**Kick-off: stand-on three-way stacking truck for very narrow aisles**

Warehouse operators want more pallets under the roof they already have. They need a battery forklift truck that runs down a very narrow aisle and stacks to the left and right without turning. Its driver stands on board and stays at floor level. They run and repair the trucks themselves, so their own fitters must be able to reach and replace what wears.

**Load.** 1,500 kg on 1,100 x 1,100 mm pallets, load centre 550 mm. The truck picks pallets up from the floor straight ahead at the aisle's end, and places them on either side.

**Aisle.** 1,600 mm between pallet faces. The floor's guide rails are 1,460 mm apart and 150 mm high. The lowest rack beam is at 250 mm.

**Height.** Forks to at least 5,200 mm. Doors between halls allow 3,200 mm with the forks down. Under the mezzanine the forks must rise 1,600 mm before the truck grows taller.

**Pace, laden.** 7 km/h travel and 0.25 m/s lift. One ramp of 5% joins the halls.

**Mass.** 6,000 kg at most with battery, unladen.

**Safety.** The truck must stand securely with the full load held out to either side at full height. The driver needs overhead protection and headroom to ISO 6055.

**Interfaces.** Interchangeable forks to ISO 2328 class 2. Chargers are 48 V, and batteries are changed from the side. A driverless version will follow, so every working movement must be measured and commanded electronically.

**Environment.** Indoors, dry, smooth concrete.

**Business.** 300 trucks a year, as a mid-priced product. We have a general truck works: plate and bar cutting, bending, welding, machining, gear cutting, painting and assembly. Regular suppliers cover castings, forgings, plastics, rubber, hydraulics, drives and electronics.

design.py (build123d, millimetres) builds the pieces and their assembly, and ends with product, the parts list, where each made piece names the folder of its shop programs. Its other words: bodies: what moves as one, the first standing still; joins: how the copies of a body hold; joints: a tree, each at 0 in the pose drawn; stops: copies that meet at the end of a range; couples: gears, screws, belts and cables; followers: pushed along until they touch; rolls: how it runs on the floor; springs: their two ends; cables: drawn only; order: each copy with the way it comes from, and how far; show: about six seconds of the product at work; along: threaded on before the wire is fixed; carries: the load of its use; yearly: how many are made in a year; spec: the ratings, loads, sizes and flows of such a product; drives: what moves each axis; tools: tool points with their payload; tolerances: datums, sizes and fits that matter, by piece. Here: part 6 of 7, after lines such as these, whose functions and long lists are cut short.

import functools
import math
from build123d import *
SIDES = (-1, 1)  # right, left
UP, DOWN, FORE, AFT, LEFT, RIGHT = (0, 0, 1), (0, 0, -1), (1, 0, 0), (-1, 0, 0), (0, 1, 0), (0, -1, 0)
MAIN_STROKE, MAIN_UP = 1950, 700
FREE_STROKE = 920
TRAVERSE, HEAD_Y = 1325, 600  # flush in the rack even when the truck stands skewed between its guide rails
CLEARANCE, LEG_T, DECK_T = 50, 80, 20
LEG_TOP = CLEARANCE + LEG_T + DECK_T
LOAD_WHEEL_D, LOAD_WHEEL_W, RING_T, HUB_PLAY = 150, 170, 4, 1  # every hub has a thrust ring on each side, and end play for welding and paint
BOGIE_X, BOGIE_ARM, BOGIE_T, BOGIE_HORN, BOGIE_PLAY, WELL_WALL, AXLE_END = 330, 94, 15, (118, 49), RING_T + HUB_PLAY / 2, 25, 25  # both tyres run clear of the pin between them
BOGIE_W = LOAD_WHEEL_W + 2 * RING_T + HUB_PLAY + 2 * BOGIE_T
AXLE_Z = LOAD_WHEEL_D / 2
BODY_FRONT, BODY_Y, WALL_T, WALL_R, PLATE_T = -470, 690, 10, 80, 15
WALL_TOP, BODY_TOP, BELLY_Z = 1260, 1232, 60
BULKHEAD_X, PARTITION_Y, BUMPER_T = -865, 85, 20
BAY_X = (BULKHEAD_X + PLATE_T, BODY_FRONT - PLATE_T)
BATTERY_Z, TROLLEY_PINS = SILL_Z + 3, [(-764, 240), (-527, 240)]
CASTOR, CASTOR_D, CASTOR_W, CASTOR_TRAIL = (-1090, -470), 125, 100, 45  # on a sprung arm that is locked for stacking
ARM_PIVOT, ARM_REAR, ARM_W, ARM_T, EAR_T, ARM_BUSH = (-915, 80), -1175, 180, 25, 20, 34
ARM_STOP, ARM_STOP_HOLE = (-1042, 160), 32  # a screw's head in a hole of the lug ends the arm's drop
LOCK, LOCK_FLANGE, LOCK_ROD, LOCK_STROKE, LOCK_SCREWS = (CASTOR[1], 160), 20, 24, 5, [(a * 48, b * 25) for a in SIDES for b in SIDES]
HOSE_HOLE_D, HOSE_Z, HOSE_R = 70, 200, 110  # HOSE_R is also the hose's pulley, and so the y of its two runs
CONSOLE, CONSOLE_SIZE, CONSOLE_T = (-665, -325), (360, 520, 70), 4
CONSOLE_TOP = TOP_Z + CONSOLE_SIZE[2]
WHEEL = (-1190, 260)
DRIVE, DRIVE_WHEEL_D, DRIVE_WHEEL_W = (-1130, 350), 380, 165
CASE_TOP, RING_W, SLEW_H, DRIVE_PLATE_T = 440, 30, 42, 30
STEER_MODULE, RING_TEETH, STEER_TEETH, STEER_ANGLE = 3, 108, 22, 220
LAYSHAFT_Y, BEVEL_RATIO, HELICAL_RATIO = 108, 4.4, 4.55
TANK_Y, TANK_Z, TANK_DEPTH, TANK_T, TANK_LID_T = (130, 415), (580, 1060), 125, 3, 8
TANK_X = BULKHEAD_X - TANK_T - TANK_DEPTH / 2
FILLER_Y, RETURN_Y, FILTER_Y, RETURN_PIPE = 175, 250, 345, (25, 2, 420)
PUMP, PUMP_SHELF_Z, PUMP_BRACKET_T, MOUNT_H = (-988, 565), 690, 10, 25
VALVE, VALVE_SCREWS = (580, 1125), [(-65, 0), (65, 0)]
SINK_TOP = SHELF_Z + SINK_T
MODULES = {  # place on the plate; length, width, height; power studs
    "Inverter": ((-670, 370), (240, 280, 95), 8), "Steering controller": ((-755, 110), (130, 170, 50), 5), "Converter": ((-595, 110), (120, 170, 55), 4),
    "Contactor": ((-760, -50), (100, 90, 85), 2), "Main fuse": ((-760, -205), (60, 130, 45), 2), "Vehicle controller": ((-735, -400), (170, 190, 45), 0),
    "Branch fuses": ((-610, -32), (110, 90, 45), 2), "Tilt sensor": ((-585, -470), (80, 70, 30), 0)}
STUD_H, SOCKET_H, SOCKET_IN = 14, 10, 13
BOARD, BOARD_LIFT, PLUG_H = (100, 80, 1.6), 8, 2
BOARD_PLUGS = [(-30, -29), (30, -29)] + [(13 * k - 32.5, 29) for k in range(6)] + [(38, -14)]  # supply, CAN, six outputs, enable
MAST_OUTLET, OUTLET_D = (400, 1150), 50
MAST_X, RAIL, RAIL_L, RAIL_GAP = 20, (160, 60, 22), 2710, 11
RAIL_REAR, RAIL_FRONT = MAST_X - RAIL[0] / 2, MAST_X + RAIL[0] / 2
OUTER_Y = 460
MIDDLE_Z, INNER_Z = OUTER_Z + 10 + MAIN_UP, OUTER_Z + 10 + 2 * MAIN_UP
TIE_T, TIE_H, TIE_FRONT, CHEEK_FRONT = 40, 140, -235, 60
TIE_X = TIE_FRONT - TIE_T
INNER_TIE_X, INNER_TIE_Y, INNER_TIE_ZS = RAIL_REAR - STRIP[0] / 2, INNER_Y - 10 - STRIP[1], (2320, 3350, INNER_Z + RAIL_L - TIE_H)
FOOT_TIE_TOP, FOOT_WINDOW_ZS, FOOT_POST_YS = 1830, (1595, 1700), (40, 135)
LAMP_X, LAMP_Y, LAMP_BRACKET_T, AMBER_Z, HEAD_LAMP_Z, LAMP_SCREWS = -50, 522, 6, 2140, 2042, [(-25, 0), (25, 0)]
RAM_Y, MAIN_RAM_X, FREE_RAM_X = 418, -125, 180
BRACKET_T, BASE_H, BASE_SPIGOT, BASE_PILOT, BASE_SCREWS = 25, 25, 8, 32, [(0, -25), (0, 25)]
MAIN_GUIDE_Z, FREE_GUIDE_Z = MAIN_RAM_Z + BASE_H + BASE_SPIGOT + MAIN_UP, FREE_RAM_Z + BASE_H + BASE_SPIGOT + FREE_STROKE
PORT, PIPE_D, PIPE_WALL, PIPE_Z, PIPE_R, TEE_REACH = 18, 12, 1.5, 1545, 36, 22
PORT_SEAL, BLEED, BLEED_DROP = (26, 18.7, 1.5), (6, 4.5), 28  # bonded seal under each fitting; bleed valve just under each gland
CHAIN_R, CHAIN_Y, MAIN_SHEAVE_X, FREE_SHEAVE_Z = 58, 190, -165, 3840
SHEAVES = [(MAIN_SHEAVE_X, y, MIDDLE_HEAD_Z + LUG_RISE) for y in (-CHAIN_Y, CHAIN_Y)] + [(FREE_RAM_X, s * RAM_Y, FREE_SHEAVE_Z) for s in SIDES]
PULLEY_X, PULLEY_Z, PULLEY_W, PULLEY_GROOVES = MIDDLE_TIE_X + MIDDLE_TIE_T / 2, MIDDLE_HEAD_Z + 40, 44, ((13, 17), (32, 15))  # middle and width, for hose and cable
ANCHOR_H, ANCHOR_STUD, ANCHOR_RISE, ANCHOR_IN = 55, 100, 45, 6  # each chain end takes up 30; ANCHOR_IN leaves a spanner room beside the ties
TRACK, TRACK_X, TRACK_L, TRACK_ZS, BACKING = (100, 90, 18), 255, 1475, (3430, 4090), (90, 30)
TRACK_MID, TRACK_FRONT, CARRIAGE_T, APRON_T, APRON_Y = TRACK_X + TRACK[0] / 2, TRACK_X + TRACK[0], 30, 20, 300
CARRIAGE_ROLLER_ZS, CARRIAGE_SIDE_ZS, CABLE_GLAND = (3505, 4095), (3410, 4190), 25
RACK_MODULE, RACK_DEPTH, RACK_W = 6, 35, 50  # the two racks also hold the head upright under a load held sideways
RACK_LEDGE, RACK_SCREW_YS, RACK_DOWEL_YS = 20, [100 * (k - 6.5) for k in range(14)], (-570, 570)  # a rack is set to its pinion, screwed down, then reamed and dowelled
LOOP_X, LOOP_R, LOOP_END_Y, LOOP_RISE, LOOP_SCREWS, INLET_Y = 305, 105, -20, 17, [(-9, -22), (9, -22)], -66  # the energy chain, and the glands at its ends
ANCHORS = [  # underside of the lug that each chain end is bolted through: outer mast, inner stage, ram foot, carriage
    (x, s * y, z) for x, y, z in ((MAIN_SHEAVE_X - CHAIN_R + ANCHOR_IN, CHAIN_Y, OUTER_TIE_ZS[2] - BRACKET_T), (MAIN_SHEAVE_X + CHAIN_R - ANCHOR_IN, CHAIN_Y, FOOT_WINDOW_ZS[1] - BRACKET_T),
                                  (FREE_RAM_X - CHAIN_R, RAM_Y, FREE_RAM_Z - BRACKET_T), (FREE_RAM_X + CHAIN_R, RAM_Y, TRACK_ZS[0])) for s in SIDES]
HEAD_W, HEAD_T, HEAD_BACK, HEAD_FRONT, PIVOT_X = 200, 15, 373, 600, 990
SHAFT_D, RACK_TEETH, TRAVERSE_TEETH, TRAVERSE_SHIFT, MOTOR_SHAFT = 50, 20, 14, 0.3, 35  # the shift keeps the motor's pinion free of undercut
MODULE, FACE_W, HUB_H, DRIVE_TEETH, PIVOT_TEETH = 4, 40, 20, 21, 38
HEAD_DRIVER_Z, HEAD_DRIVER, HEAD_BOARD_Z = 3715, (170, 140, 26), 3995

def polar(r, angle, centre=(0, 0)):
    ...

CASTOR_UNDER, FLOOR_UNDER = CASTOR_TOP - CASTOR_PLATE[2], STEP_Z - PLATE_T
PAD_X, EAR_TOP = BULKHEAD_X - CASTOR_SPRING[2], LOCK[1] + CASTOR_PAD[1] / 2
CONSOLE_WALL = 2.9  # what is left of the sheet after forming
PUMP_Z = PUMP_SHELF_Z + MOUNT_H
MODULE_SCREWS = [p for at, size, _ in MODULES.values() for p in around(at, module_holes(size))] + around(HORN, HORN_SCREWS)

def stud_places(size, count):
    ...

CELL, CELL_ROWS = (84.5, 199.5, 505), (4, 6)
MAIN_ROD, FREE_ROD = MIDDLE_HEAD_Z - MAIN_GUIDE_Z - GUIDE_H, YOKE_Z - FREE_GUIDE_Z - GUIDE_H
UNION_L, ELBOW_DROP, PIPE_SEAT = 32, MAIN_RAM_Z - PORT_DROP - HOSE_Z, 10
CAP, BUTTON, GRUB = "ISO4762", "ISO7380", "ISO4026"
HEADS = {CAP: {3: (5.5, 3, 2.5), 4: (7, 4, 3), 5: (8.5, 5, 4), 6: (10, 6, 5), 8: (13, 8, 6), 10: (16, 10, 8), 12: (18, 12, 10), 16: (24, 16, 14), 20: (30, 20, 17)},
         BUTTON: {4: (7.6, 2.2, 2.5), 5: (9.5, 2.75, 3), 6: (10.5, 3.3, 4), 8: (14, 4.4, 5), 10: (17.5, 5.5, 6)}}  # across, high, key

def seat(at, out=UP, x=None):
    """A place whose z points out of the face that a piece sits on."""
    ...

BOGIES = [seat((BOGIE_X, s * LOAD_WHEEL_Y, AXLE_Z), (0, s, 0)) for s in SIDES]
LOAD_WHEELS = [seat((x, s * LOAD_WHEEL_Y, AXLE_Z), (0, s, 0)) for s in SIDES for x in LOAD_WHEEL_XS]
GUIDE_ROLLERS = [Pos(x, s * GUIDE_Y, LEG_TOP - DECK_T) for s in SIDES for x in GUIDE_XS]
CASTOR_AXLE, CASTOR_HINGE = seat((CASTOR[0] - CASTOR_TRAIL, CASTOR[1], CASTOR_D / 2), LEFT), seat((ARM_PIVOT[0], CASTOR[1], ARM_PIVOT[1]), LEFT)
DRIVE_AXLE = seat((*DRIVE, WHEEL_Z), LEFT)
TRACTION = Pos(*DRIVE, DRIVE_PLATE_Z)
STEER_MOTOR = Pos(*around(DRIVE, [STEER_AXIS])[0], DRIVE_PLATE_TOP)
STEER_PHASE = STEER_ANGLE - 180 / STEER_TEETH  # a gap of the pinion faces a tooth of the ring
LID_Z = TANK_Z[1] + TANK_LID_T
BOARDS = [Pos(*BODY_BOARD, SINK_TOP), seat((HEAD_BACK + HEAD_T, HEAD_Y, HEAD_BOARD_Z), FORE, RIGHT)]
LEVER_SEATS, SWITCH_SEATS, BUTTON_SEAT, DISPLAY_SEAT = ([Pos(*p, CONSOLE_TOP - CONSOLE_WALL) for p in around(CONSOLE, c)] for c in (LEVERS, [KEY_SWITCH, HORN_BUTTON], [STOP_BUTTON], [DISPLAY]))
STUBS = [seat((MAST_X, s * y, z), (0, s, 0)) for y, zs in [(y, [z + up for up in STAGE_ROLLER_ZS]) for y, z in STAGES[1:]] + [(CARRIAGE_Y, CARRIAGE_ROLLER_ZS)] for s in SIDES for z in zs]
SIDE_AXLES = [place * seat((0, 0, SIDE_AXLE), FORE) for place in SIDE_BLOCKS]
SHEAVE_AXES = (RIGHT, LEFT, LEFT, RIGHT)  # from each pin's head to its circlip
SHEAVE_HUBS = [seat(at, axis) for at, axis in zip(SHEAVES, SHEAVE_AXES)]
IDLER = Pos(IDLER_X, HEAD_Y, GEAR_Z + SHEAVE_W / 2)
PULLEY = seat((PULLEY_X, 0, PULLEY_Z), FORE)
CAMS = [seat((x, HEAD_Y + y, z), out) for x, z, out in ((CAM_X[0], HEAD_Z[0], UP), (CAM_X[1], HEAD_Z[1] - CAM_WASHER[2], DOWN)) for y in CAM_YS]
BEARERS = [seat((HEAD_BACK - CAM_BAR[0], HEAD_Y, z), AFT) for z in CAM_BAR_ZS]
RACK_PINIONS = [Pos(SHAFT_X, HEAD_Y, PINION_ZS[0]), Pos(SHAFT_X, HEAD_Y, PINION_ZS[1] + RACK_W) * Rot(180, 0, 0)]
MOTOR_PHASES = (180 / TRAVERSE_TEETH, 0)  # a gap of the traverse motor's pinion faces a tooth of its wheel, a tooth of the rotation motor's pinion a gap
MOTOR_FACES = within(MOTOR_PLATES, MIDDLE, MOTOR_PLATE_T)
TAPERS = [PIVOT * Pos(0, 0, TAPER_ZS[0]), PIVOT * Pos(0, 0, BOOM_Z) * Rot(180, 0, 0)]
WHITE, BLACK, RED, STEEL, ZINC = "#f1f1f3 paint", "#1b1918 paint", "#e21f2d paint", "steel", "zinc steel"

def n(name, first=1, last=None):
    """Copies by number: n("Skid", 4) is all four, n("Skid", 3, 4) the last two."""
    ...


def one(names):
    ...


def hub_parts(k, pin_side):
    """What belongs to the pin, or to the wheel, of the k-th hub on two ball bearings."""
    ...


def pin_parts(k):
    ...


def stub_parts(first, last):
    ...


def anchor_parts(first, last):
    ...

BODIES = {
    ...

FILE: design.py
    "carriage": one("Apron, Wire lug, Chain tray, Chain end, Cable gland") + n("Carriage plate", 2) + n("Track", 2) + n("Backing bar", 2) + n("Rack ledge", 2) + n("Rack", 2) + n("Rack screw", 2 * len(RACK_SCREW_YS)) + n("Dowel", 4)
    + n("Runway", 2) + n("Runway shim", 8) + n("Runway screw", 16) + n("Carriage lug", 2) + n("End stop", 4) + n("End stop screw", 8) + anchor_parts(7, 8) + stub_parts(9, 12) + n("Side block", 5, 8) + n("Tray screw", 3) + n("Chain end screw", 2),
    "head": one("Head back, Head bottom, Head top, Boom floor, Box back, Box bottom, Swing stop, Chain bracket, Head driver, Traverse motor, Rotation motor, Pivot housing, Pivot seal, Encoder bracket, Angle encoder, "
                "Column cover, Hood top, Hood side")
    + n("Head side", 2) + n("Head rib", 2) + n("Boom gusset", 2) + n("Cam bar", 2) + n("Cam stud", 4) + n("Bearer stud", 2) + n("Driver screw", 4) + ["IO board-2"] + n("Board spacer", 5, 8) + n("Board screw", 5, 8)
    + ["Cable gland-2", "Chain end-2"] + n("Chain end screw", 3, 4) + n("Shaft outer ring", 2) + n("Bearing retainer", 2) + n("Retainer screw", 6)
    + n("Motor plate", 2) + n("Traverse leg", 2) + n("Rotation leg", 2) + n("Dowel", 5, 8) + n("Gearmotor screw", 8) + n("Traverse stool screw", 4) + n("Rotation stool screw", 4)
    + pin_parts(5) + one("Idler bridge, Idler pin") + ["Thrust ring-23"] + n("Cam washer", 2) + n("Housing bolt", 6) + n("Taper cup", 2) + n("Bracket screw", 2) + n("Angle encoder screw", 2) + n("Column screw", 4) + n("Hood screw", 4),
    **{f"cam roller {k}": [f"Cam roller-{k}"] for k in range(1, 5)},
    **{f"bearer {k}": [f"Bearer roller-{k}"] for k in (1, 2)},
    "pinion shaft": one("Pinion shaft, Lower spacer, Middle spacer, Upper spacer") + n("Rack pinion", 2) + n("Shaft key", 2) + n("Shaft inner ring", 2) + n("Set screw", 4, 5),
    "traverse pinion": ["Traverse motor shaft-1", "Traverse pinion-1", "Motor key-1", "Set screw-2"],
    "rotation pinion": ["Rotation motor shaft-1", "Drive pinion-1", "Motor key-2", "Set screw-3"],
    "idler": one("Idler gear") + hub_parts(9, False),
    "forks": one("Pivot shaft, Pivot gear, Hub key, Lock nut, Encoder magnet, Carrier hub, Carrier plate") + n("Gear key", 2) + n("Taper cone", 2) + n("Carrier rib", 2) + n("Carrier spine", 2) + n("Stop lug", 2) + n("Buffer", 2)
    + n("Fork", 2) + n("Fork latch", 2) + n("Fork stop screw", 2),
}


def hinge(name, on, place, moves=None, **more):
    """A hinge about the z of a place."""
    return {"name": name, "type": "hinge", "on": on, "moves": moves or name, "at": [round(v, 3) for v in place.position], "axis": [round(v, 6) for v in Plane(place).z_dir], **more}


def slide(name, on, moves, at, axis, low, high):
    return {"name": name, "type": "slide", "on": on, "moves": moves, "at": at, "axis": axis, "range": [low, high]}


CARRIERS = ["middle stage"] * 4 + ["inner stage"] * 4 + ["carriage"] * 4
SIDE_CARRIERS = [body for body in ("middle stage", "inner stage", "carriage", "carriage", "frame", "middle stage") for _ in SIDES]
HEAD_ENDS = [s * TRAVERSE / 2 - HEAD_Y for s in SIDES]
BOGIE_ROCK = round(math.degrees(math.asin((LEG_TOP - DECK_T - AXLE_Z) / math.hypot(*BOGIE_HORN)) - math.atan2(*BOGIE_HORN[::-1])), 2)
ARM_TAIL = (ARM_PIVOT[0] - ARM_REAR, EAR_TOP - ARM_PIVOT[1])
ARM_RISE = round(math.degrees(math.asin((FLOOR_UNDER - ARM_PIVOT[1]) / math.hypot(*ARM_TAIL)) - math.atan2(*ARM_TAIL[::-1])), 2)
ARM_DROP = round(math.degrees((ARM_STOP_HOLE - HEADS[CAP][12][0]) / 2 / math.dist(ARM_STOP, ARM_PIVOT)), 2)

# The battery door swings on its hinges only with its two wing screws out, and a fork slides along the carrier only with its latch lifted; both are listed as fixed
JOINTS = [
    hinge("steer", "frame", TRACTION, "drive unit", range=[-90, 90]),
    hinge("drive", "drive unit", DRIVE_AXLE, "drive wheel"),
    slide("main lift", "frame", "middle stage", (MAST_X, 0, MIDDLE_Z), UP, -MAIN_UP, MAIN_STROKE - MAIN_UP),
    slide("inner lift", "middle stage", "inner stage", (MAST_X, 0, INNER_Z), UP, -MAIN_UP, MAIN_STROKE - MAIN_UP),
    slide("carriage lift", "inner stage", "carriage", (MAST_X, 0, CARRIAGE_ROLLER_ZS[0]), UP, -2 * FREE_STROKE, 0),
    slide("traverse", "carriage", "head", (TRACK_MID, HEAD_Y, TRACK_ZS[1]), LEFT, *HEAD_ENDS),
    hinge("rotate", "head", TAPERS[0], "forks", range=[0, 180]),
    slide("free lift", "inner stage", "free ram 1", (FREE_RAM_X, -RAM_Y, FREE_GUIDE_Z), UP, -FREE_STROKE, 0),
    slide("left free lift", "inner stage", "free ram 2", (FREE_RAM_X, RAM_Y, FREE_GUIDE_Z), UP, -FREE_STROKE, 0),
    hinge("layshaft", "drive unit", Pos(DRIVE[0], DRIVE[1] + LAYSHAFT_Y, CASE_TOP - 50)),
    hinge("traction rotor", "drive unit", TRACTION),
    hinge("steering pinion", "frame", STEER_MOTOR),
    hinge("pinion shaft", "head", RACK_PINIONS[0]),
    hinge("traverse pinion", "head", MOTOR_FACES[0]),
    hinge("idler", "head", IDLER),
    hinge("rotation pinion", "head", MOTOR_FACES[1]),
    hinge("castor arm", "frame", CASTOR_HINGE, range=[-ARM_DROP, ARM_RISE]),  # down into a dip, up over a bump
    slide("castor lock", "frame", "castor lock", (BAY_X[0], *LOCK), FORE, -LOCK_STROKE, LOCK_STROKE),
    hinge("castor swivel", "castor arm", Pos(*CASTOR, CASTOR_UNDER - 10), "castor fork"),
    hinge("castor wheel", "castor fork", CASTOR_AXLE),
    *[hinge(f"bogie {k}", "frame", place, range=[-BOGIE_ROCK, BOGIE_ROCK], holds_by="load") for k, place in enumerate(BOGIES, 1)],
    *[hinge(f"load wheel {k}", f"bogie {(k + 1) // 2}", place) for k, place in enumerate(LOAD_WHEELS, 1)],
    *[hinge(f"guide roller {k}", "frame", place) for k, place in enumerate(GUIDE_ROLLERS, 1)],
    *[hinge(f"mast roller {k}", on, place) for k, (on, place) in enumerate(zip(CARRIERS, STUBS), 1)],
    *[hinge(f"side roller {k}", on, place) for k, (on, place) in enumerate(zip(SIDE_CARRIERS, SIDE_AXLES), 1)],
    *[hinge(f"sheave {k}", on, place) for k, (on, place) in enumerate(zip(["middle stage"] * 2 + ["free ram 1", "free ram 2"], SHEAVE_HUBS), 1)],
    hinge("hose pulley", "middle stage", PULLEY),
    *[hinge(f"cam roller {k}", "head", place) for k, place in enumerate(CAMS, 1)],
    *[hinge(f"bearer {k}", "head", place) for k, place in enumerate(BEARERS, 1)],
    hinge("steering wheel", "frame", Pos(*WHEEL, BODY_TOP), holds_by=one("Steering sensor, Steering spindle")),
    *[hinge(name, "frame", place * seat((0, 0, -12), LEFT), range=[-24, 24], holds_by="hand") for name, place in zip(("travel lever", "lift lever", "traverse lever", "rotate lever"), LEVER_SEATS)],
]
COUPLES = [
    {"follows": "layshaft", "drive": "drive", "ratio": BEVEL_RATIO, "between": ["Layshaft-1", "Wheel shaft-1"], "unit": True},
    {"follows": "traction rotor", "drive": "layshaft", "ratio": -HELICAL_RATIO, "between": ["Input pinion-1", "Layshaft-1"], "unit": True},
    {"follows": "steering pinion", "drive": "steer", "ratio": -RING_TEETH / STEER_TEETH, "between": ["Steering pinion-1", "Ring gear-1"]},
    {"follows": "inner lift", "drive": "main lift", "ratio": 1, "cable": True},
    {"follows": "carriage lift", "drive": "free lift", "ratio": 2, "cable": True},
    {"follows": "left free lift", "drive": "carriage lift", "ratio": 0.5, "cable": True},  # it is driven by the same oil as the right one, and its chain keeps it in step
    {"follows": "pinion shaft", "drive": "traverse", "ratio": math.degrees(2 / (RACK_MODULE * RACK_TEETH)), "between": ["Rack pinion-1", "Rack-1"]},
    {"follows": "traverse pinion", "drive": "pinion shaft", "ratio": -RACK_TEETH / TRAVERSE_TEETH, "between": ["Traverse pinion-1", "Rack pinion-1"]},
    {"follows": "idler", "drive": "rotate", "ratio": -1, "between": ["Idler gear-1", "Pivot gear-1"]},
    {"follows": "rotation pinion", "drive": "idler", "ratio": -PIVOT_TEETH / DRIVE_TEETH, "between": ["Drive pinion-1", "Idler gear-1"]},
]
# Through 20:1 at 93% the traction motor gives 446 N m and 1228 at its peak, which the inverter holds to the gearbox's 1200: 6.3 kN at the tyre, to start laden on 5%.
# Two plungers of 45 give 70 kN at the relief valve's 220 bar, and half of that at the carriage; the holding valve is their brake.
# Each lift has two cylinders on one oil line, of which the right one is named
DRIVES = [
    {"joint": "drive", "by": ["Traction motor-1", "Traction rotor-1"], "rated": 440, "peak": 1200, "speed": 670, "brake": True},
    {"joint": "steer", "by": ["Steering motor-1", "Steering shaft-1"], "rated": 570, "peak": 950, "speed": 88},
    {"joint": "main lift", "by": ["Main barrel-1", "Main rod-1"], "rated": 62000, "peak": 70000, "speed": 150, "brake": True},
    {"joint": "free lift", "by": ["Free barrel-1", "Free rod-1"], "rated": 62000, "peak": 70000, "speed": 150, "brake": True},
    {"joint": "traverse", "by": ["Traverse motor-1", "Traverse motor shaft-1"], "rated": 4000, "peak": 7000, "speed": 210, "brake": True},
    {"joint": "rotate", "by": ["Rotation motor-1", "Rotation motor shaft-1"], "rated": 750, "peak": 1100, "speed": 20, "brake": True},
]


# ---------------------------------------------------------------- joins

def join(kind, firsts, seconds):
    """Each of the firsts to its fellow among the seconds; the shorter list repeats in step."""
    firsts, seconds = ([v] if isinstance(v, str) else v for v in (firsts, seconds))
    count = max(len(firsts), len(seconds))
    return [[firsts[k % len(firsts)], seconds[k % len(seconds)], kind] for k in range(count)]


def twice(copies):
    return [c for c in copies for _ in (0, 1)]


def weld(firsts, *others):  # MAG fillet welds; TIG on the hood and the tank
    return [j for seconds in others for j in join("weld", firsts, seconds)]


LEGS, WALLS, BARRELS = one("Right leg, Left leg"), one("Right wall, Left wall"), n("Main barrel", 2) + n("Free barrel", 2)
RAILS = [n("Mast rail", k, k + 1) for k in (1, 3, 5)]
OUTER_TIES = one("Bottom tie, Stay tie") + n("Outer tie", 2)
CHEEKS, WHEELS = n("Outer cheek", 4) + n("Upper cheek", 2) + one("Top cheek, Left top cheek"), n("Load wheel", 4) + n("Sheave", 4) + one("Idler gear")
FLARED_CHEEKS, MIDDLE_TIES, INNER_TIES = n("Middle cheek", 6) + n("Head cheek", 2), n("Middle tie", 3) + one("Head tie"), one("Foot tie") + n("Inner tie", 3)
JOINS = [
    *weld(LEGS, "Mast beam-1", "Front bar-1", n("Leg deck", 2), n("Skid", 4), "Front tray-1", "Rear tray-1", "Front wall-1", "Bulkhead-1"),
    *weld(n("Mast pad", 2), "Mast beam-1"), *weld(WALLS, n("Leg deck", 2), "Front wall-1", "Bulkhead-1", "Bumper-1", n("Post pad", 2)),
    *weld(one("Battery shelf, Control shelf"), "Front wall-1", "Bulkhead-1"), *weld("Partition-1", one("Bulkhead, Bumper, Floor") + n("Drive ledge", 2)),
    *weld("Floor-1", one("Bulkhead, Right wall")), *weld("Drive ledge-3", "Left wall-1"), *weld(n("Stay", 2), "Front wall-1", n("Stay pad", 2), n("Stay gusset", 2)),
    *weld(n("Stay gusset", 2) + n("Post pad", 2), "Front wall-1"), *weld(n("Post pad", 2), "Bulkhead-1"),
    *weld("Tank shell-1", one("Tank back, Tank bottom, Tank lid")), *weld("Tank back-1", one("Tank bottom, Tank lid")), *weld("Tank lid-1", "Return pipe-1"),
    *weld(n("Post", 2), n("Post foot", 2), "Roof hoop-1", n("Post gusset", 2)), *weld("Roof hoop-1", n("Post gusset", 2), "Roof bar-1"), *weld(n("Roof slat", 5) + n("Side slat", 2), "Roof hoop-1", "Roof bar-1"),
    *weld(n("Castor lug", 2), "Floor-1", "Bulkhead-1"), *weld(n("Castor ear", 2), "Castor arm-1", "Castor pad-1"), *weld("Castor arm-1", "Castor pad-1"),
    *weld(CHEEKS, RAILS[0], twice(OUTER_TIES[:2]) + n("Tie corner", 4)), *weld(n("Tie corner", 4), twice(OUTER_TIES[2:])),
    *weld(n("Outer cheek", 2), n("Mast foot", 2), n("Ram shelf", 2)), *weld(CHEEKS[-2:], "Hose guard-3"), *weld(n("Ram shelf", 2), "Bottom tie-1"),
    *weld(RAILS[0], n("Lower doubler", 2), n("Upper doubler", 2), n("Lamp bracket", 2), n("Main ram clamp", 2), n("Ram shelf", 2), twice(n("Hose guard", 2))), *weld(n("Frame lug", 2), "Outer tie-1"),
    *weld(FLARED_CHEEKS, RAILS[1], twice(MIDDLE_TIES)), *weld(n("Rod lug", 2), RAILS[1], n("Head cheek", 2)), *weld(n("Sheave lug", 4), "Head tie-1"),
    *weld("Pulley lug-1", one("Hose keeper, Head tie")), *weld(n("Inner strip", 2), RAILS[2], twice(INNER_TIES)),
    *weld(RAILS[2], n("Ram foot", 2), n("Ram gusset", 2), n("Free ram clamp", 2)), *weld(n("Ram gusset", 2), n("Ram foot", 2)), *weld(n("Anchor lug", 2), "Foot tie-1"),
    *weld(n("Roller stub", 12), twice(RAILS[1] + RAILS[2] + n("Carriage plate", 2))), *weld(n("Sheave lug", 5, 8), twice(n("Yoke plate", 2))), *weld(BARRELS, n("Ram base", 4), n("Ram collar", 4)),
    *weld(n("Side block", 8), RAILS[1] + RAILS[2] + 2 * n("Carriage plate", 2)), *weld("Apron-1", n("Carriage plate", 2), n("Track", 2), n("Backing bar", 2)),
    *weld(n("Track", 2), n("Backing bar", 2), n("Rack ledge", 2)), *weld(n("Carriage lug", 2), "Track-1"), *weld("Wire lug-1", "Carriage plate-1"),
    *weld(n("Head side", 2), "Head back-1", "Head bottom-1", "Head top-1", "Boom floor-1", "Idler bridge-1", n("Boom gusset", 2)), *weld("Boom floor-1", n("Boom gusset", 2), one("Box back, Swing stop")), *weld(n("Cam bar", 2) + one("Chain bracket"), "Head back-1"),
    *weld(twice(n("Cam bar", 2) + n("Head rib", 2)), n("Head side", 2)), *weld(n("Head rib", 2), "Head back-1"),
    *weld(n("Boom gusset", 2), "Box back-1", "Box bottom-1", "Swing stop-1"), *weld("Box bottom-1", one("Box back, Swing stop")),
    *weld(twice(n("Motor plate", 2)), n("Traverse leg", 2) + n("Rotation leg", 2)), *weld("Carrier rib-2", n("Stop lug", 2)),
    *weld("Hood top-1", "Hood side-1"), *weld("Carrier plate-1", n("Carrier rib", 2), n("Carrier spine", 2)), *weld("Carrier hub-1", "Carrier rib-2", n("Carrier spine", 2)), *weld(twice(n("Carrier rib", 2)), n("Carrier spine", 2)),
    *join("press", n("Mast dowel", 2), n("Mast pad", 2)), *join("press", n("Dowel", 8), twice(n("Rack ledge", 2) + one("Head bottom, Boom floor"))),
    *join("press", twice(n("Load axle", 4)), 2 * n("Bogie plate", 2) + 2 * n("Bogie plate", 3, 4)),
    *join("press", n("Bearing outer ring", 18), twice(WHEELS)), *join("press", n("Roller stub", 12), n("Mast roller race", 12)),
    *join("press", n("Taper cup", 2) + one("Pivot seal"), "Pivot housing-1"), *join("press", n("Taper cone", 2), "Pivot shaft-1"), *join("press", n("Wiper", 4), n("Gland", 4)),
    *join("press", n("Shaft outer ring", 2), one("Head bottom, Head top")), *join("press", n("Shaft inner ring", 2), "Pinion shaft-1"),
    *join("rests", n("Stop tube", 2), n("Ram guide", 2)), *join("rests", "Middle spacer-1", "Rack pinion-1"),
    *join("snap", n("Circlip", 6), n("Sheave pin", 4) + one("Idler pin, Castor pin")), *join("press", n("Arm bush", 2), n("Castor ear", 2)), *join("press", "Rest button-1", "Castor pad-1"),
    *join("press", one("Traction rotor, Steering wheel"), one("Input pinion, Steering spindle")),  # both sit on splines
    *join("crimp", n("Main pipe", 2) + n("Cross pipe", 2), n("Elbow", 2) + n("Union", 2)), *join("crimp", n("Main pipe", 2) + n("Cross pipe", 2), twice(n("Tee", 2))),  # cutting rings under union nuts, which can be undone
    *join("glue", one("Floor mat, Desk mat, Hip pad"), one("Floor, Top cover, Right wall")), *join("glue", n("Head lamp lens", 2), n("Head lamp", 2)),  # the lens comes bonded to its lamp
]


# ---------------------------------------------------------------- order of assembly

def put(way, travel, *copies):
    """One step a copy."""
    return [{"put": [c], "from": way, "travel": travel} for group in copies for c in ([group] if isinstance(group, str) else group)]


def together(way, travel, *copies):
    return [{"put": [c for group in copies for c in ([group] if isinstance(group, str) else group)], "from": way, "travel": travel}]


def from_outside(travel, *pairs, way=1):
    """Right and left copies in turn, each from its own side (or, with way=-1, from the middle)."""
    return [step for pair in pairs for k, c in enumerate(pair) for step in put((0, way * SIDES[k % 2], 0), travel, c)]


def by_path(copies, *moves):
    return [{"put": [copies] if isinstance(copies, str) else copies, "path": list(moves)}]


def group(name, first, *steps):
    return [{"group": name, "steps": [{"put": [first] if isinstance(first, str) else first}] + [s for some in steps for s in some]}]


def back(way):
    return tuple(-v for v in way)


def wheel_group(k, axis, spacer):
    """The k-th wheel with its two bearings and the spacer between them."""
    rings = [[f"Bearing inner ring-{j}", f"Bearing outer ring-{j}"] for j in (2 * k - 1, 2 * k)]
    return group(f"hub {k}", WHEELS[k - 1], together(back(axis), 30, rings[0]), put(axis, LOAD_WHEEL_W, spacer), together(axis, 30, rings[1]))


def bogie_steps(k):
    """Two axles are pressed into the inner plate, the wheels go on, and the outer plate is pressed over them."""
    out, pair = (0, SIDES[k - 1], 0), (2 * k - 1, 2 * k)
    wheels = [s for j in pair for s in put(out, BOGIE_W + 5, f"Load axle-{j}", f"Thrust ring-{2 * j - 1}", f"@hub {j}", f"Thrust ring-{2 * j}")]
    return ([s for j in pair for s in wheel_group(j, out, f"Wheel spacer-{j}")] + group(f"bogie {k}", f"Bogie plate-{pair[0]}", wheels, put(out, 30, f"Bogie plate-{pair[1]}"))
            + put(DOWN, 150, f"@bogie {k}", [f"Thrust ring-{18 + j}" for j in pair]) + put(back(out), 290, f"Bogie pin-{k}"))


def sheave_steps(k):
    axis = SHEAVE_AXES[k - 1]
    return (wheel_group(4 + k, axis, f"Sheave spacer-{k}") + put(UP, 800, f"@hub {4 + k}", n("Thrust ring", 2 * k + 7, 2 * k + 8)) + by_path(f"Sheave pin-{k}", [-95 * v for v in axis], (0, 0, 800))
            + put(axis, 12, f"Circlip-{k}") + put(UP, 100, f"Chain keeper-{k}") + together(UP, 40, n("Chain keeper screw", 2 * k - 1, 2 * k)))


def roller_steps(first, side_first, side_last):
    """Stubs and side blocks are welded on, then the four main rollers are pressed home."""
    outs = {k: (0, SIDES[k - first > 1], 0) for k in range(first, first + 4)}
    return ([s for k, out in outs.items() for s in put(out, 50, f"Roller stub-{k}")]
            + [s for k in range(side_first, side_last + 1) for s in together((0, SIDES[k % 2 == 0], 0), 50, f"Side block-{k}", f"Side roller-{k}")]
            + [s for k, out in outs.items() for s in together(out, 50, f"Mast roller race-{k}", f"Mast roller-{k}")])


def cap_steps(k):
    """The k-th rail cap goes on with its side roller, once the next stage is in."""
    pair = (2 * k - 1, 2 * k)
    return (group(f"cap {k}", f"Rail cap-{k}", together(DOWN, 30, f"Side block-{8 + k}", f"Side roller-{8 + k}"), together(UP, 40, n("Side block screw", *pair)))
            + put(UP, 70, f"@cap {k}") + together(UP, 40, n("Rail cap screw", *pair)))


def anchor_steps(first, last):
    """The upper nut locks; the lower one carries the chain and takes it up."""
    return ([s for k in range(first, last + 1) for s in group(f"anchor {k}", f"Chain anchor-{k}", put(DOWN, 80, f"Anchor nut-{k}")) + put(UP, 80, f"@anchor {k}")]
            + together(DOWN, 40, n("Anchor nut", 8 + first, 8 + last)))


def ram_group(k):
    main = k < 3
    plunger, length = (f"Main rod-{k}", MAIN_ROD) if main else (f"Free rod-{k - 2}", FREE_ROD)
    return (group(f"plunger {k}", plunger, put(DOWN, 400, f"Stop tube-{k}") if main else [], put(DOWN, 100, f"Ram guide-{k}", f"Guide screw-{k}"))
            + group(f"gland {k}", f"Gland-{k}", put(DOWN, 20, f"Back-up ring-{k}", f"Gland ring-{k}"), put(UP, 40, f"Rod seal-{k}", f"Wiper-{k}"))
            + group(f"ram {k}", BARRELS[k - 1], put(DOWN, 40, f"Ram base-{k}"), put(UP, 40, f"Ram collar-{k}"), put(DOWN, 50, f"Burst valve-{k}"),
                    put(UP, length + 100, f"@plunger {k}", f"@gland {k}")))


def gearmotor_group(k, name, pinion):
    motor, key_side = f"{name} motor", (*polar(1, MOTOR_PHASES[k - 1]), 0)
    return group(motor, f"Motor plate-{k}", put(DOWN, 30, n(f"{name} leg", 2)), together(UP, 130, f"{motor}-1", f"{motor} shaft-1"), together(DOWN, 120, n("Gearmotor screw", 4 * k - 3, 4 * k)),
                 put(key_side, 60, f"Motor key-{k}"), put(DOWN, 120, pinion), put(key_side, 50, f"Set screw-{k + 1}"))


def board_steps(k, out, *moves):
    four = (4 * k - 3, 4 * k)
    return together(out, 40, n("Board spacer", *four)) + (by_path(f"IO board-{k}", *moves) if moves else put(out, 40, f"IO board-{k}")) + together(out, 40, n("Board screw", *four))


CHASSIS = (
    [{"put": one("Mast beam")}] + from_outside(100, LEGS) + put(UP, 150, one("Front bar, Front tray, Rear tray"), n("Mast pad", 2), n("Leg deck", 2)) + put(DOWN, 40, n("Skid", 4))
    + put(UP, 200, one("Front wall, Bulkhead")) + put(UP, 1000, one("Battery shelf, Control shelf")) + put(AFT, 100, one("Partition, Bumper")) + put(UP, 1000, "Floor-1", n("Drive ledge", 2)) + from_outside(400, WALLS)
    + put(UP, 800, "Drive ledge-3", n("Post pad", 2)) + put(FORE, 100, n("Stay", 2), n("Stay pad", 2), n("Stay gusset", 2)) + together(UP, 40, n("Mast dowel", 2))
    + put(DOWN, 170, n("Castor lug", 2))
    + bogie_steps(1) + bogie_steps(2) + put(DOWN, 80, n("Axle keeper", 2)) + together(LEFT, 40, n("Keeper screw", 2)) + together(RIGHT, 40, n("Keeper screw", 3, 4))
    + [s for k in range(1, 5) for s in together((0, SIDES[k > 2], 0), 100, f"Guide roller stud-{k}", f"Guide roller-{k}")] + together(DOWN, 110, n("Guide roller bolt", 4))
    + from_outside(20, [f"Leg screw-{k}" for k in (1, 3, 2, 4)]) + by_path(one("Castor lock, Lock plunger"), (120, 0, 0), (0, 0, -220)) + together(FORE, 50, n("Lock screw", 4)) + put(AFT, 100, "Castor spring-1")
    + group("castor", "Castor arm-1", put(FORE, 30, "Castor pad-1", "Rest button-1"), from_outside(30, n("Castor ear", 2), n("Arm bush", 2)), together(DOWN, 60, one("Castor plate, Castor fork, Castor wheel")), together(DOWN, 170, n("Castor bolt", 4)))
    + by_path("@castor", (-15, 0, 0), (0, 0, -220)) + put(DOWN, 220, n("Thrust ring", 24, 25)) + by_path("Castor pin-1", (0, 290, 0), (0, 0, -120)) + put(RIGHT, 12, "Circlip-6") + put(LEFT, 50, "Arm stop screw-1")
    + put(DOWN, 220, "Ballast-1") + together(UP, 50, n("Ballast bolt", 6)) + put(UP, 1000, one("Floor mat, Pedal")) + put(AFT, 30, "Cable bush-1") + together(UP, 40, n("Pedal screw", 2))
    + put(UP, 100, "Down switch-1") + together(UP, 40, n("Switch screw", 2)))
POWER_UNIT = (
    group("gearbox", one("Gear case, Input pinion, Layshaft, Wheel shaft"), put(RIGHT, 230, "Drive wheel-1"), together(RIGHT, 70, n("Wheel bolt", 6)))
    + group("drive unit", "Drive plate-1", together(UP, 140, one("Steering motor, Steering shaft")), together(UP, 50, n("Steering motor screw", 4)), put((*polar(1, STEER_PHASE), 0), 60, "Steering key-1"),
            together(DOWN, 100, one("Slewing outer ring, Slewing inner ring")), together(UP, 70, n("Slewing bolt", 6)), put(DOWN, 70, one("Steering pinion, End washer, Pinion screw")), put((*polar(1, STEER_PHASE), 0), 40, "Set screw-1"),
            put(DOWN, 100, "Ring gear-1", "@gearbox"), together(UP, 150, one("Traction motor, Traction bell, Traction brake, Traction rotor")), together(UP, 520, n("Gear case bolt", 6)))
    + put(UP, 1300, "@drive unit") + together(UP, 80, n("Drive plate bolt", 6))
    + group("tank lid", "Tank lid-1", put(DOWN, 30, "Return pipe-1"))
    + group("tank", "Tank back-1", put(AFT, 50, one("Tank shell, Tank bottom")), put(UP, 450, "@tank lid", one("Oil filter, Filler cap"), "Port seal-5", "Union-3"), together(UP, 40, n("Filter screw", 2)))
    + put(UP, 720, "@tank") + together(AFT, 30, n("Tank screw", 4)) + put(UP, 720, "Pump bracket-1") + together(AFT, 40, n("Pump bracket bolt", 4)) + together(UP, 40, n("Rubber mount", 4))
    + group("pump", one("Pump motor, Pump bell"), put(DOWN, 30, "Gear pump-1"), together(DOWN, 50, n("Pump bolt", 2))) + put(UP, 700, "@pump") + together(UP, 40, n("Mount screw", 4))
    + put(UP, 200, "Valve block-1") + together(AFT, 100, n("Valve screw", 2)))
ELECTRICS = (
    group("controllers", "Heat sink plate-1", put(UP, 40, [f"{name}-1" for name in MODULES], "Horn-1"), together(UP, 40, n("Module screw", len(MODULE_SCREWS))), board_steps(1, UP))
    + put(UP, 30, n("Shelf bush", 2)) + put(UP, 270, "@controllers") + together(UP, 40, n("Plate screw", 4)) + put(UP, 200, "Fan-1") + together(FORE, 50, n("Fan screw", 4)) + by_path("Battery plug-1", (15, 0, 0), (0, -220, 0)) + together(FORE, 60, n("Plug screw", 2))
    + by_path(n("Roller bed", 2), (0, 0, 50), (0, -1340, 0)) + together(UP, 60, n("Bed screw", 4)) + put(UP, 60, "Battery spacer-1") + together(RIGHT, 1320, one("Battery box, Battery cells")) + put(UP, 80, "Battery bolt-1"))
COVERS = (
    group("door", "Battery door-1", *[together(RIGHT, 30, f"Wall leaf-{k}", f"Door leaf-{k}") for k in (1, 2)], together(RIGHT, 30, n("Hinge screw", 5, 8)), together(LEFT, 20, n("Hinge nut", 4)))
    + put(RIGHT, 160, "@door") + together(RIGHT, 30, n("Hinge screw", 4)) + together(FORE, 30, n("Door bolt", 2)) + put(FORE, 30, one("Vent panel, Grommet"), n("Duct spacer", 2), "Cable duct-1")
    + together(FORE, 50, n("Panel screw", 4), n("Duct screw", 2))
    + group("console", "Console-1", *[together(DOWN, 100, f"Lever base-{k}", lever) for k, lever in enumerate(one("Travel lever") + n("Finger lever", 3), 1)], put(DOWN, 100, one("Key switch, Horn button, Stop button")), put(UP, 30, "Display-1"),
            together(UP, 30, n("Control screw", 14)), together(DOWN, 80, n("Control screw", 15, 16)))
    + group("top", "Top cover-1", together(DOWN, 60, one("Steering sensor, Steering spindle")), together(UP, 30, n("Sensor screw", 2)), put(UP, 60, "Steering wheel-1", "@console", "Desk mat-1"), together(UP, 30, n("Console screw", 4)))
    + put(UP, 100, "@top") + together(UP, 40, n("Top cover screw", 5)) + put((-1, 1, 0), 100, "Rear door-1") + together(LEFT, 30, n("Rear door screw", 2)) + together(AFT, 30, n("Rear door screw", 3, 4)) + put(UP, 200, "Hip pad-1")
    + group("guard", "Roof hoop-1", put(UP, 60, "Roof bar-1", n("Roof slat", 5), n("Side slat", 2)), put(DOWN, 60, n("Post", 2)), from_outside(60, n("Post gusset", 2)), put(DOWN, 40, n("Post foot", 2)))
    + put(UP, 200, "@guard") + by_path(n("Guard bolt", 2), (0, 0, 55), (0, -120, 0)) + by_path(n("Guard bolt", 3, 4), (0, 0, 55), (0, 120, 0)))
MAST = (
    [s for k in range(1, 5) for s in ram_group(k)]
    + group("main pipes", "Tee-1", from_outside(30, n("Main pipe", 2), n("Elbow", 2)), put(UP, 30, n("Port seal", 2)))
    + group("cross pipes", "Tee-2", from_outside(30, n("Cross pipe", 2)), put(UP, 30, n("Union", 2), n("Port seal", 3, 4)))
    + group("middle stage", "Middle tie-1", from_outside(50, n("Middle cheek", 2)), put(FORE, 50, RAILS[1]), put(AFT, 160, FLARED_CHEEKS[2:], MIDDLE_TIES[1:]), put(UP, 200, n("Rod lug", 2), n("Sheave lug", 4), one("Pulley lug, Hose keeper")),
            roller_steps(1, 1, 2), together(FORE, 60, one("Hose pulley hub, Hose pulley")), put(AFT, 50, "Pulley bolt-1"))
    + group("inner stage", "Foot tie-1", from_outside(50, n("Inner strip", 2)), put(AFT, 80, n("Inner tie", 3), n("Anchor lug", 2)), put(FORE, 50, RAILS[2]),
            put(FORE, 150, n("Ram foot", 2), n("Ram gusset", 2), n("Free ram clamp", 2)), roller_steps(5, 3, 4),
            put(UP, 2600, "@ram 3", "@ram 4"), from_outside(30, n("Bleed valve", 3, 4)), together(DOWN, 60, n("Ram screw", 5, 8)), put(DOWN, 260, "@cross pipes"), anchor_steps(3, 6))
    + group("carriage", "Apron-1", put(AFT, 50, n("Carriage plate", 2)), put(FORE, 50, n("Track", 2), n("Backing bar", 2), n("Rack ledge", 2)), put(AFT, 50, n("Carriage lug", 2), "Wire lug-1"), roller_steps(9, 5, 8),
            put(FORE, 100, "Runway-1", n("Runway shim", 8), "Runway-2"), together(UP, 40, n("Runway screw", 8)), together(DOWN, 40, n("Runway screw", 9, 16)),
            put(FORE, 50, n("Rack", 2)), together(DOWN, 50, n("Rack screw", 2 * len(RACK_SCREW_YS)), n("Dowel", 4)), anchor_steps(7, 8), put(AFT, 40, "Cable gland-1"),
            put(FORE, 120, "Chain tray-1"), together(FORE, 120, n("Tray screw", 3)), put(UP, 50, "Chain end-1"), together(UP, 50, n("Chain end screw", 2)))
    + [s for k in (1, 2) for s in group(f"yoke {k}", f"Yoke plate-{k}", put(UP, 30, n("Sheave lug", 2 * k + 3, 2 * k + 4)))]
    + group("mast", "Bottom tie-1", put(FORE, 50, n("Outer cheek", 2), RAILS[0]), from_outside(60, CHEEKS[2:]), put(AFT, 60, "Stay tie-1"), put(UP, 160, n("Tie corner", 4)), put(AFT, 120, OUTER_TIES[2:]),
            put(DOWN, 40, n("Frame lug", 2)), put(UP, 100, n("Ram shelf", 2), n("Main ram clamp", 2)),
            from_outside(80, n("Mast foot", 2), n("Lower doubler", 2), n("Upper doubler", 2), n("Lamp bracket", 2)), put(AFT, 350, n("Hose guard", 3)),
            put(UP, 2650, "@ram 1", "@ram 2"), from_outside(60, n("Bleed valve", 2)), together(DOWN, 60, n("Ram screw", 4)), put(DOWN, 160, "@main pipes"), anchor_steps(1, 2),
            put(UP, 150, "Height encoder-1"), together(FORE, 30, n("Encoder screw", 2)),
            put(FORE, 120, n("Amber lamp", 2)), *[together(FORE, 120, f"Head lamp-{k}", f"Head lamp lens-{k}") for k in (1, 2)], together(AFT, 30, n("Lamp screw", 8)),
            put(UP, 2650, "@middle stage"), together(UP, 70, n("Rod bolt", 2)), cap_steps(1), cap_steps(2), put(UP, 2100, "@inner stage"), cap_steps(3), cap_steps(4),
            put(UP, 900, "@carriage", n("Rail cap", 5, 6)), together(UP, 40, n("Rail cap screw", 9, 12)), put(UP, 600, "@yoke 1", "@yoke 2"), together(UP, 160, n("Yoke bolt", 2)),
            *[sheave_steps(k) for k in range(1, 5)])
    + put(UP, 100, "Fork height encoder-1") + together(UP, 100, n("Encoder screw", 3, 4)) + put(UP, 1300, "@mast") + from_outside(60, n("Foot shim", 2)) + put(UP, 170, n("Stay shim", 2)) + together(UP, 170, n("Mast foot bolt", 4))
    + by_path(n("Stay bolt", 2), (-70, 0, 0), (0, 0, 250), (0, -400, 0)) + by_path(n("Stay bolt", 3, 4), (-70, 0, 0), (0, 0, 250), (0, 400, 0)))
TURRET = (
    group("head", "Head back-1", put(FORE, 30, n("Head rib", 2)), from_outside(40, n("Head side", 2)), put(AFT, 50, n("Cam bar", 2), "Chain bracket-1"), put(DOWN, 40, "Head bottom-1", "Boom floor-1"), put(UP, 40, "Head top-1"), put(UP, 150, "Idler bridge-1"),
          put(DOWN, 120, one("Box back, Box bottom, Swing stop")), from_outside(40, n("Boom gusset", 2)), put(DOWN, 20, n("Cam washer", 2)),
          *[together(out, 60, f"Cam stud-{k}", f"Cam roller-{k}") for k, out in enumerate(twice([UP, DOWN]), 1)],
          *[together(AFT, 60, f"Bearer stud-{k}", f"Bearer roller-{k}") for k in (1, 2)], put(DOWN, 50, "Chain end-2"), together(DOWN, 50, n("Chain end screw", 3, 4)),
          by_path("Cable gland-2", (60, 0, 0), (0, 0, -150), (220, 0, 0), (0, 0, -400)), by_path("Head driver-1", (280, 0, 0), (0, 0, -450)), together(FORE, 40, n("Driver screw", 4)), board_steps(2, FORE, (180, 0, 0), (0, 0, 300)))
    + put(LEFT, 260, "@head") + from_outside(50, n("End stop", 4))
    + [step for k, (rise, s) in enumerate(zip(twice([100, -100]), SIDES * 2), 1) for step in by_path(n("End stop screw", 2 * k - 1, 2 * k), (0, 0, rise), (0, 60 * s, 0))]
    + group("keyed pinion shaft", "Pinion shaft-1", put(FORE, 30, n("Shaft key", 2)))
    + put(FORE, 300, "Rack pinion-1") + put(UP, 620, "Middle spacer-1") + by_path("Rack pinion-2", (200, 0, 0), (0, 0, 350)) + put(UP, 820, "@keyed pinion shaft") + put(DOWN, 90, "Lower spacer-1") + put(UP, 50, "Upper spacer-1")
    + [s for k, out in ((1, DOWN), (2, UP)) for s in together(out, 40, f"Shaft inner ring-{k}", f"Shaft outer ring-{k}") + put(out, 20, f"Bearing retainer-{k}") + together(out, 25, n("Retainer screw", 3 * k - 2, 3 * k))]
    + together(FORE, 40, n("Set screw", 4, 5))
    + gearmotor_group(1, "Traverse", "Traverse pinion-1") + by_path("@Traverse motor", (150, 0, 0), (0, 0, -450)) + together(DOWN, 50, n("Dowel", 5, 6)) + together(UP, 140, n("Traverse stool screw", 4))
    + by_path("Column cover-1", (60, 0, 0), (0, 0, -450)) + together(RIGHT, 25, n("Column screw", 2)) + together(LEFT, 25, n("Column screw", 3, 4))
    + together(UP, 50, n("Dowel", 7, 8)) + gearmotor_group(2, "Rotation", "Drive pinion-1") + by_path("@Rotation motor", (0, 0, 70), (45, 0, 0), (0, 0, 300)) + together(UP, 160, n("Rotation stool screw", 4))
    + wheel_group(9, UP, "Sheave spacer-5") + [step for c in n("Thrust ring", 17, 18) + ["@hub 9", "Thrust ring-23"] for step in by_path(c, (115, 0, 0), (0, 0, 250))]
    + put(UP, 250, "Idler pin-1") + put(DOWN, 20, "Circlip-5")
    + group("pivot bearings", "Pivot housing-1", together(DOWN, 60, "Taper cup-1", "Taper cone-1"), together(UP, 50, "Taper cup-2", "Taper cone-2"), put(DOWN, 30, "Pivot seal-1"))
    + put(DOWN, 240, "@pivot bearings") + together(DOWN, 160, n("Housing bolt", 6))
    + group("keyed shaft", "Pivot shaft-1", put(FORE, 30, "Hub key-1"))
    + group("carrier", "Carrier plate-1", put(LEFT, 100, "Carrier rib-2"), put(UP, 160, "Carrier hub-1", n("Stop lug", 2)), put(LEFT, 200, n("Carrier spine", 2), "Carrier rib-1", n("Buffer", 2)), put(DOWN, 700, "@keyed shaft"),
            put(AFT, 220, "Fork-1"), put(FORE, 220, "Fork-2"), together(UP, 90, n("Fork latch", 2)), together(LEFT, 40, n("Fork stop screw", 2)))
    + put(DOWN, 600, "@carrier") + by_path("Gear key-1", (15, 0, 0), (0, 0, 150)) + by_path("Gear key-2", (-15, 0, 0), (0, 0, 150)) + put(UP, 150, one("Pivot gear, Lock nut, Encoder magnet"))
    + group("angle encoder", "Encoder bracket-1", put(DOWN, 30, "Angle encoder-1"), together(UP, 30, n("Angle encoder screw", 2))) + put(UP, 150, "@angle encoder") + together(UP, 120, n("Bracket screw", 2))
    + group("hood", "Hood side-1", put(UP, 30, "Hood top-1")) + put(UP, 280, "@hood") + together(RIGHT, 30, n("Hood screw", 2)) + together(LEFT, 30, n("Hood screw", 3, 4)))


# ---------------------------------------------------------------- chains, hoses and cables

def laid(body, d, *corners, r=0):
    """A run on one body from corner to corner, with bends of radius r, or of four diameters, where its legs allow."""
    points = [Vector(c) for c in corners]
    legs = [b - a for a, b in zip(points, points[1:])]
    room = [leg.length / (1 if k in (0, len(legs) - 1) else 2) - 1 for k, leg in enumerate(legs)]
    stations = [(points[0], legs[0])]
    for k, (a, b) in enumerate(zip(legs, legs[1:])):
        lead = min((r or 4 * d) * math.tan(math.radians(a.get_angle(b) / 2)), room[k], room[k + 1])
        stations += [(points[k + 1] - a.normalized() * lead, a), (points[k + 1] + b.normalized() * lead, b)]
    return [(body, [round(v, 1) for v in at], [round(v, 3) for v in way.normalized()]) for at, way in stations + [(points[-1], legs[-1])]]


def cable(d, through, finish="black rubber"):
    return {"d": d, "finish": finish, "through": through}


def fixed(d, *corners, body="frame", finish="black rubber", r=0):
    return cable(d, laid(body, d, *corners, r=r), finish)


def rise(at, z):
    return at, (*at[:2], z)


def hop(d, start, end, z, *between, finish="black rubber"):
    """Up from one terminal, across at one height, and down to another."""
    return fixed(d, *rise(start, z), *[(*p, z) for p in between], *rise(end, z)[::-1], finish=finish)


def over_pulley(x):
    """Up the left of the hose pulley, over its top and down its right."""
    return [("middle stage", (x, HOSE_R, PULLEY_Z), UP), ("middle stage", (x, 0, PULLEY_Z + HOSE_R), RIGHT), ("middle stage", (x, -HOSE_R, PULLEY_Z), DOWN)]


def chain(sheave, body, y, start, end, inset=0):
    """From the rear anchor over a sheave to the front one."""
    x, _, z = sheave
    return cable(14, [(start[0], (x - CHAIN_R + inset, y, start[1]), UP), (body, (x - CHAIN_R, y, z), UP), (body, (x, y, z + CHAIN_R), FORE), (body, (x + CHAIN_R, y, z), DOWN),
                      (end[0], (x + CHAIN_R - inset, y, end[1]), DOWN)], STEEL)


def stud(name, k):
    (x, y), size, count = MODULES[name]
    return x, y + stud_places(size, count)[k], SINK_TOP + size[2] + STUD_H

def socket(name, along=0):
    (x, y), size, _ = MODULES[name]
    return x + size[0] / 2 - SOCKET_IN, y + along, SINK_TOP + size[2] + SOCKET_H


def board_plug(board, k, out=0):
    return tuple((BOARDS[board] * Pos(*BOARD_PLUGS[k], BOARD_LIFT + BOARD[2] + PLUG_H + out)).position)


def driver_plug(y, out=0):
    return HEAD_BACK + HEAD_T + HEAD_DRIVER[2] + SOCKET_H + out, HEAD_Y + y, HEAD_DRIVER_Z + HEAD_DRIVER[0] / 2 - SOCKET_IN


def terminal(switch, y):
    return CONSOLE[0] + switch[0], CONSOLE[1] + switch[1] + y, CONSOLE_TOP - CONSOLE_WALL - 40


def pin(k):
    """The k-th lead of the vehicle controller."""
    return socket("Vehicle controller", 49 - 6.5 * k)


def to_console(start, at, z):
    return cable(5, [("frame", start, UP), ("frame", (CONSOLE[0] + at[0], CONSOLE[1] + at[1], z), UP)])


def to_motor_bay(start, lane, y):
    """Along the bulkhead and through its slot."""
    return *rise(start, SIGNAL_Z), (BULKHEAD_X + 55 + 7 * lane, start[1] + 30, SIGNAL_Z), (BULKHEAD_X + 55 + 7 * lane, y, SIGNAL_Z), (BULKHEAD_X - 30, y, SIGNAL_Z)


def to_mast(start, lane):
    """Behind the vent panel and out through its hole."""
    x, y, z = BODY_FRONT - 40 - 7 * lane, MAST_OUTLET[0] + 10, MAST_OUTLET[1] - 14 + 7 * lane
    return *rise(start, 1135), (x, start[1] + 30, 1135), (x, 200, z), (x, y, z), (TIE_X - 25 - 8 * lane, y, z)


def under_mast(start, lane):
    """Down behind the mast and through the middle of its bottom tie."""
    x, y, z = TIE_X - 40 - 8 * lane, 18, HOSE_Z - 30 + 8 * lane
    return *to_mast(start, lane), (x, 370, 1000), (x, 370, 140), (x, y + 40, 140), (x + 10, y, z), (TIE_FRONT + 35, y, z)


def lamp_cable(k):
    s, (*inside, (x, y, z)) = SIDES[k], to_mast(board_plug(0, 6), 3 + k)
    across = [(x, y, z), (x, -OUTER_Y - 12, z)] if s < 0 else [(x, y, z), (MAIN_SHEAVE_X, OUTER_Y + 12, z)]
    return fixed(5, *inside, *across, (RAIL_REAR - 8, s * (OUTER_Y + 12), z), (RAIL_REAR - 8, s * (OUTER_Y - 8), z + 200), (RAIL_REAR - 8, s * (OUTER_Y - 8), HEAD_LAMP_Z - 40),
                 (LAMP_X - 50, s * LAMP_Y, HEAD_LAMP_Z), (LAMP_X, s * LAMP_Y, HEAD_LAMP_Z))


def to_rams(port, x, y):
    """From the valve block down the bulkhead, under the battery and out of the front wall."""
    z, lane = VALVE[1] + port, 445 + y / 3
    return ((VALVE_PORT_X, VALVE[0] - 84, z), (VALVE_PORT_X, 438, z), (x, 445, 900), (x, 445, 520), (x, lane, HOSE_Z - 5), (BAY_X[0] + 110 + y / 3, lane, HOSE_Z - 5),
            (BODY_FRONT - 140, y, HOSE_Z - 20), (BODY_FRONT + 60, y, HOSE_Z - 20))


RED_LEAD, SIGNAL_Z, POWER_Z, HORN_TOP = "#b3261e plastic", 1180, 1200, SINK_TOP + 79
VALVE_PORT_X, PUMP_PORT_Z, CELL_TOP = BULKHEAD_X - 32, PUMP_Z - 85, BATTERY_Z + 6 + CELL[2] + 18
STEER_AT, TERMINALS = tuple(STEER_MOTOR.position)[:2], (-18, 0, 18)
LOCK_LANE, LOCK_CABLE_Z, LOCK_COIL_X = (BULKHEAD_X - 11, 452), 232, BAY_X[0] + 135
HOSE_X, MAST_CABLE_X = (PULLEY_X + at for at, _ in PULLEY_GROOVES)
HOSE_BEND, SUCTION_BEND, HANG_XS, HANG_Z, LOOP_Y = 90, 80, (-45, 2 * LOOP_R - 45), 2640, HEAD_Y + 32
HANG_TOP = INNER_TIE_ZS[1] + TIE_H  # the mast cable runs taut from tie to tie up the inner stage; its loop hangs from this tie, clipped on both sides of the turn
ANCHOR_TOPS = [z + BRACKET_T + ANCHOR_RISE + ANCHOR_H for _, _, z in ANCHORS[::2]]
CHAINS = [
    *[chain(at, "middle stage", at[1] + s * 7.5, ("frame", ANCHOR_TOPS[0]), ("inner stage", ANCHOR_TOPS[1]), ANCHOR_IN) for at in SHEAVES[:2] for s in SIDES],
    *[chain(at, f"free ram {k}", at[1] + s * 7.5, ("inner stage", ANCHOR_TOPS[2]), ("carriage", ANCHOR_TOPS[3])) for k, at in enumerate(SHEAVES[2:], 1) for s in SIDES]]

# Oil, 29 L/min at up to 195 bar with the rated load: tank, filter, pump, valve block, then the main rams and, over the hose pulley, the free-lift rams; lowered oil returns to the tank.
# Each ram lowers 14 L/min at most; its burst valve shuts at 22, which is 0.46 m/s at the forks, whichever hose, pipe or fitting fails.
# Hoses and cables are held by P-clips every 300 and pass the bulkhead over edge trim, neither drawn
HOSES = [
    # The suction hose goes round the tank's corner, outside the sweep of the traction leads
    fixed(26, (TANK_X - 52, FILTER_Y, LID_Z + 30), (TANK_X - 122, FILTER_Y, LID_Z + 30), (PUMP[0] - 85, TANK_Y[1] + 55, LID_Z - 25), (PUMP[0] - 10, TANK_Y[1] + 23, 850),
          (PUMP[0] - 20, TANK_Y[1] + 4, PUMP_PORT_Z), (PUMP[0], PUMP[1] - 60, PUMP_PORT_Z), r=SUCTION_BEND),
    fixed(16, (PUMP[0] - 58, PUMP[1] + 26, PUMP_PORT_Z), (PUMP[0] - 150, PUMP[1] + 26, PUMP_PORT_Z), (PUMP[0] - 150, VALVE[0] - 38, VALVE[1] - 5), (BULKHEAD_X - 85, VALVE[0] - 38, VALVE[1] - 5)),
    fixed(16, (VALVE_PORT_X, VALVE[0] - 84, VALVE[1] + 22), (VALVE_PORT_X, 420, VALVE[1] + 22), (TANK_X, RETURN_Y, VALVE[1] + 42), (TANK_X, RETURN_Y, LID_Z + PORT_SEAL[2] + UNION_L)),
    fixed(16, *to_rams(-22, VALVE_PORT_X - 14, 0), (TIE_X - 60, 0, HOSE_Z), (MAIN_RAM_X - 30, 0, HOSE_Z)),
    cable(16, laid("frame", 16, *to_rams(0, VALVE_PORT_X + 6, HOSE_R), (TIE_X - 60, HOSE_R, HOSE_Z + 3), (HOSE_X, HOSE_R, HOSE_Z + 3), (HOSE_X, HOSE_R, 700), r=HOSE_BEND) + over_pulley(HOSE_X)
          + laid("inner stage", 16, (HOSE_X, -HOSE_R, FOOT_TIE_TOP), (HOSE_X, -HOSE_R, FOOT_WINDOW_ZS[1] - 35), (40, 0, PIPE_Z), (FREE_RAM_X - 30, 0, PIPE_Z), r=HOSE_BEND))]
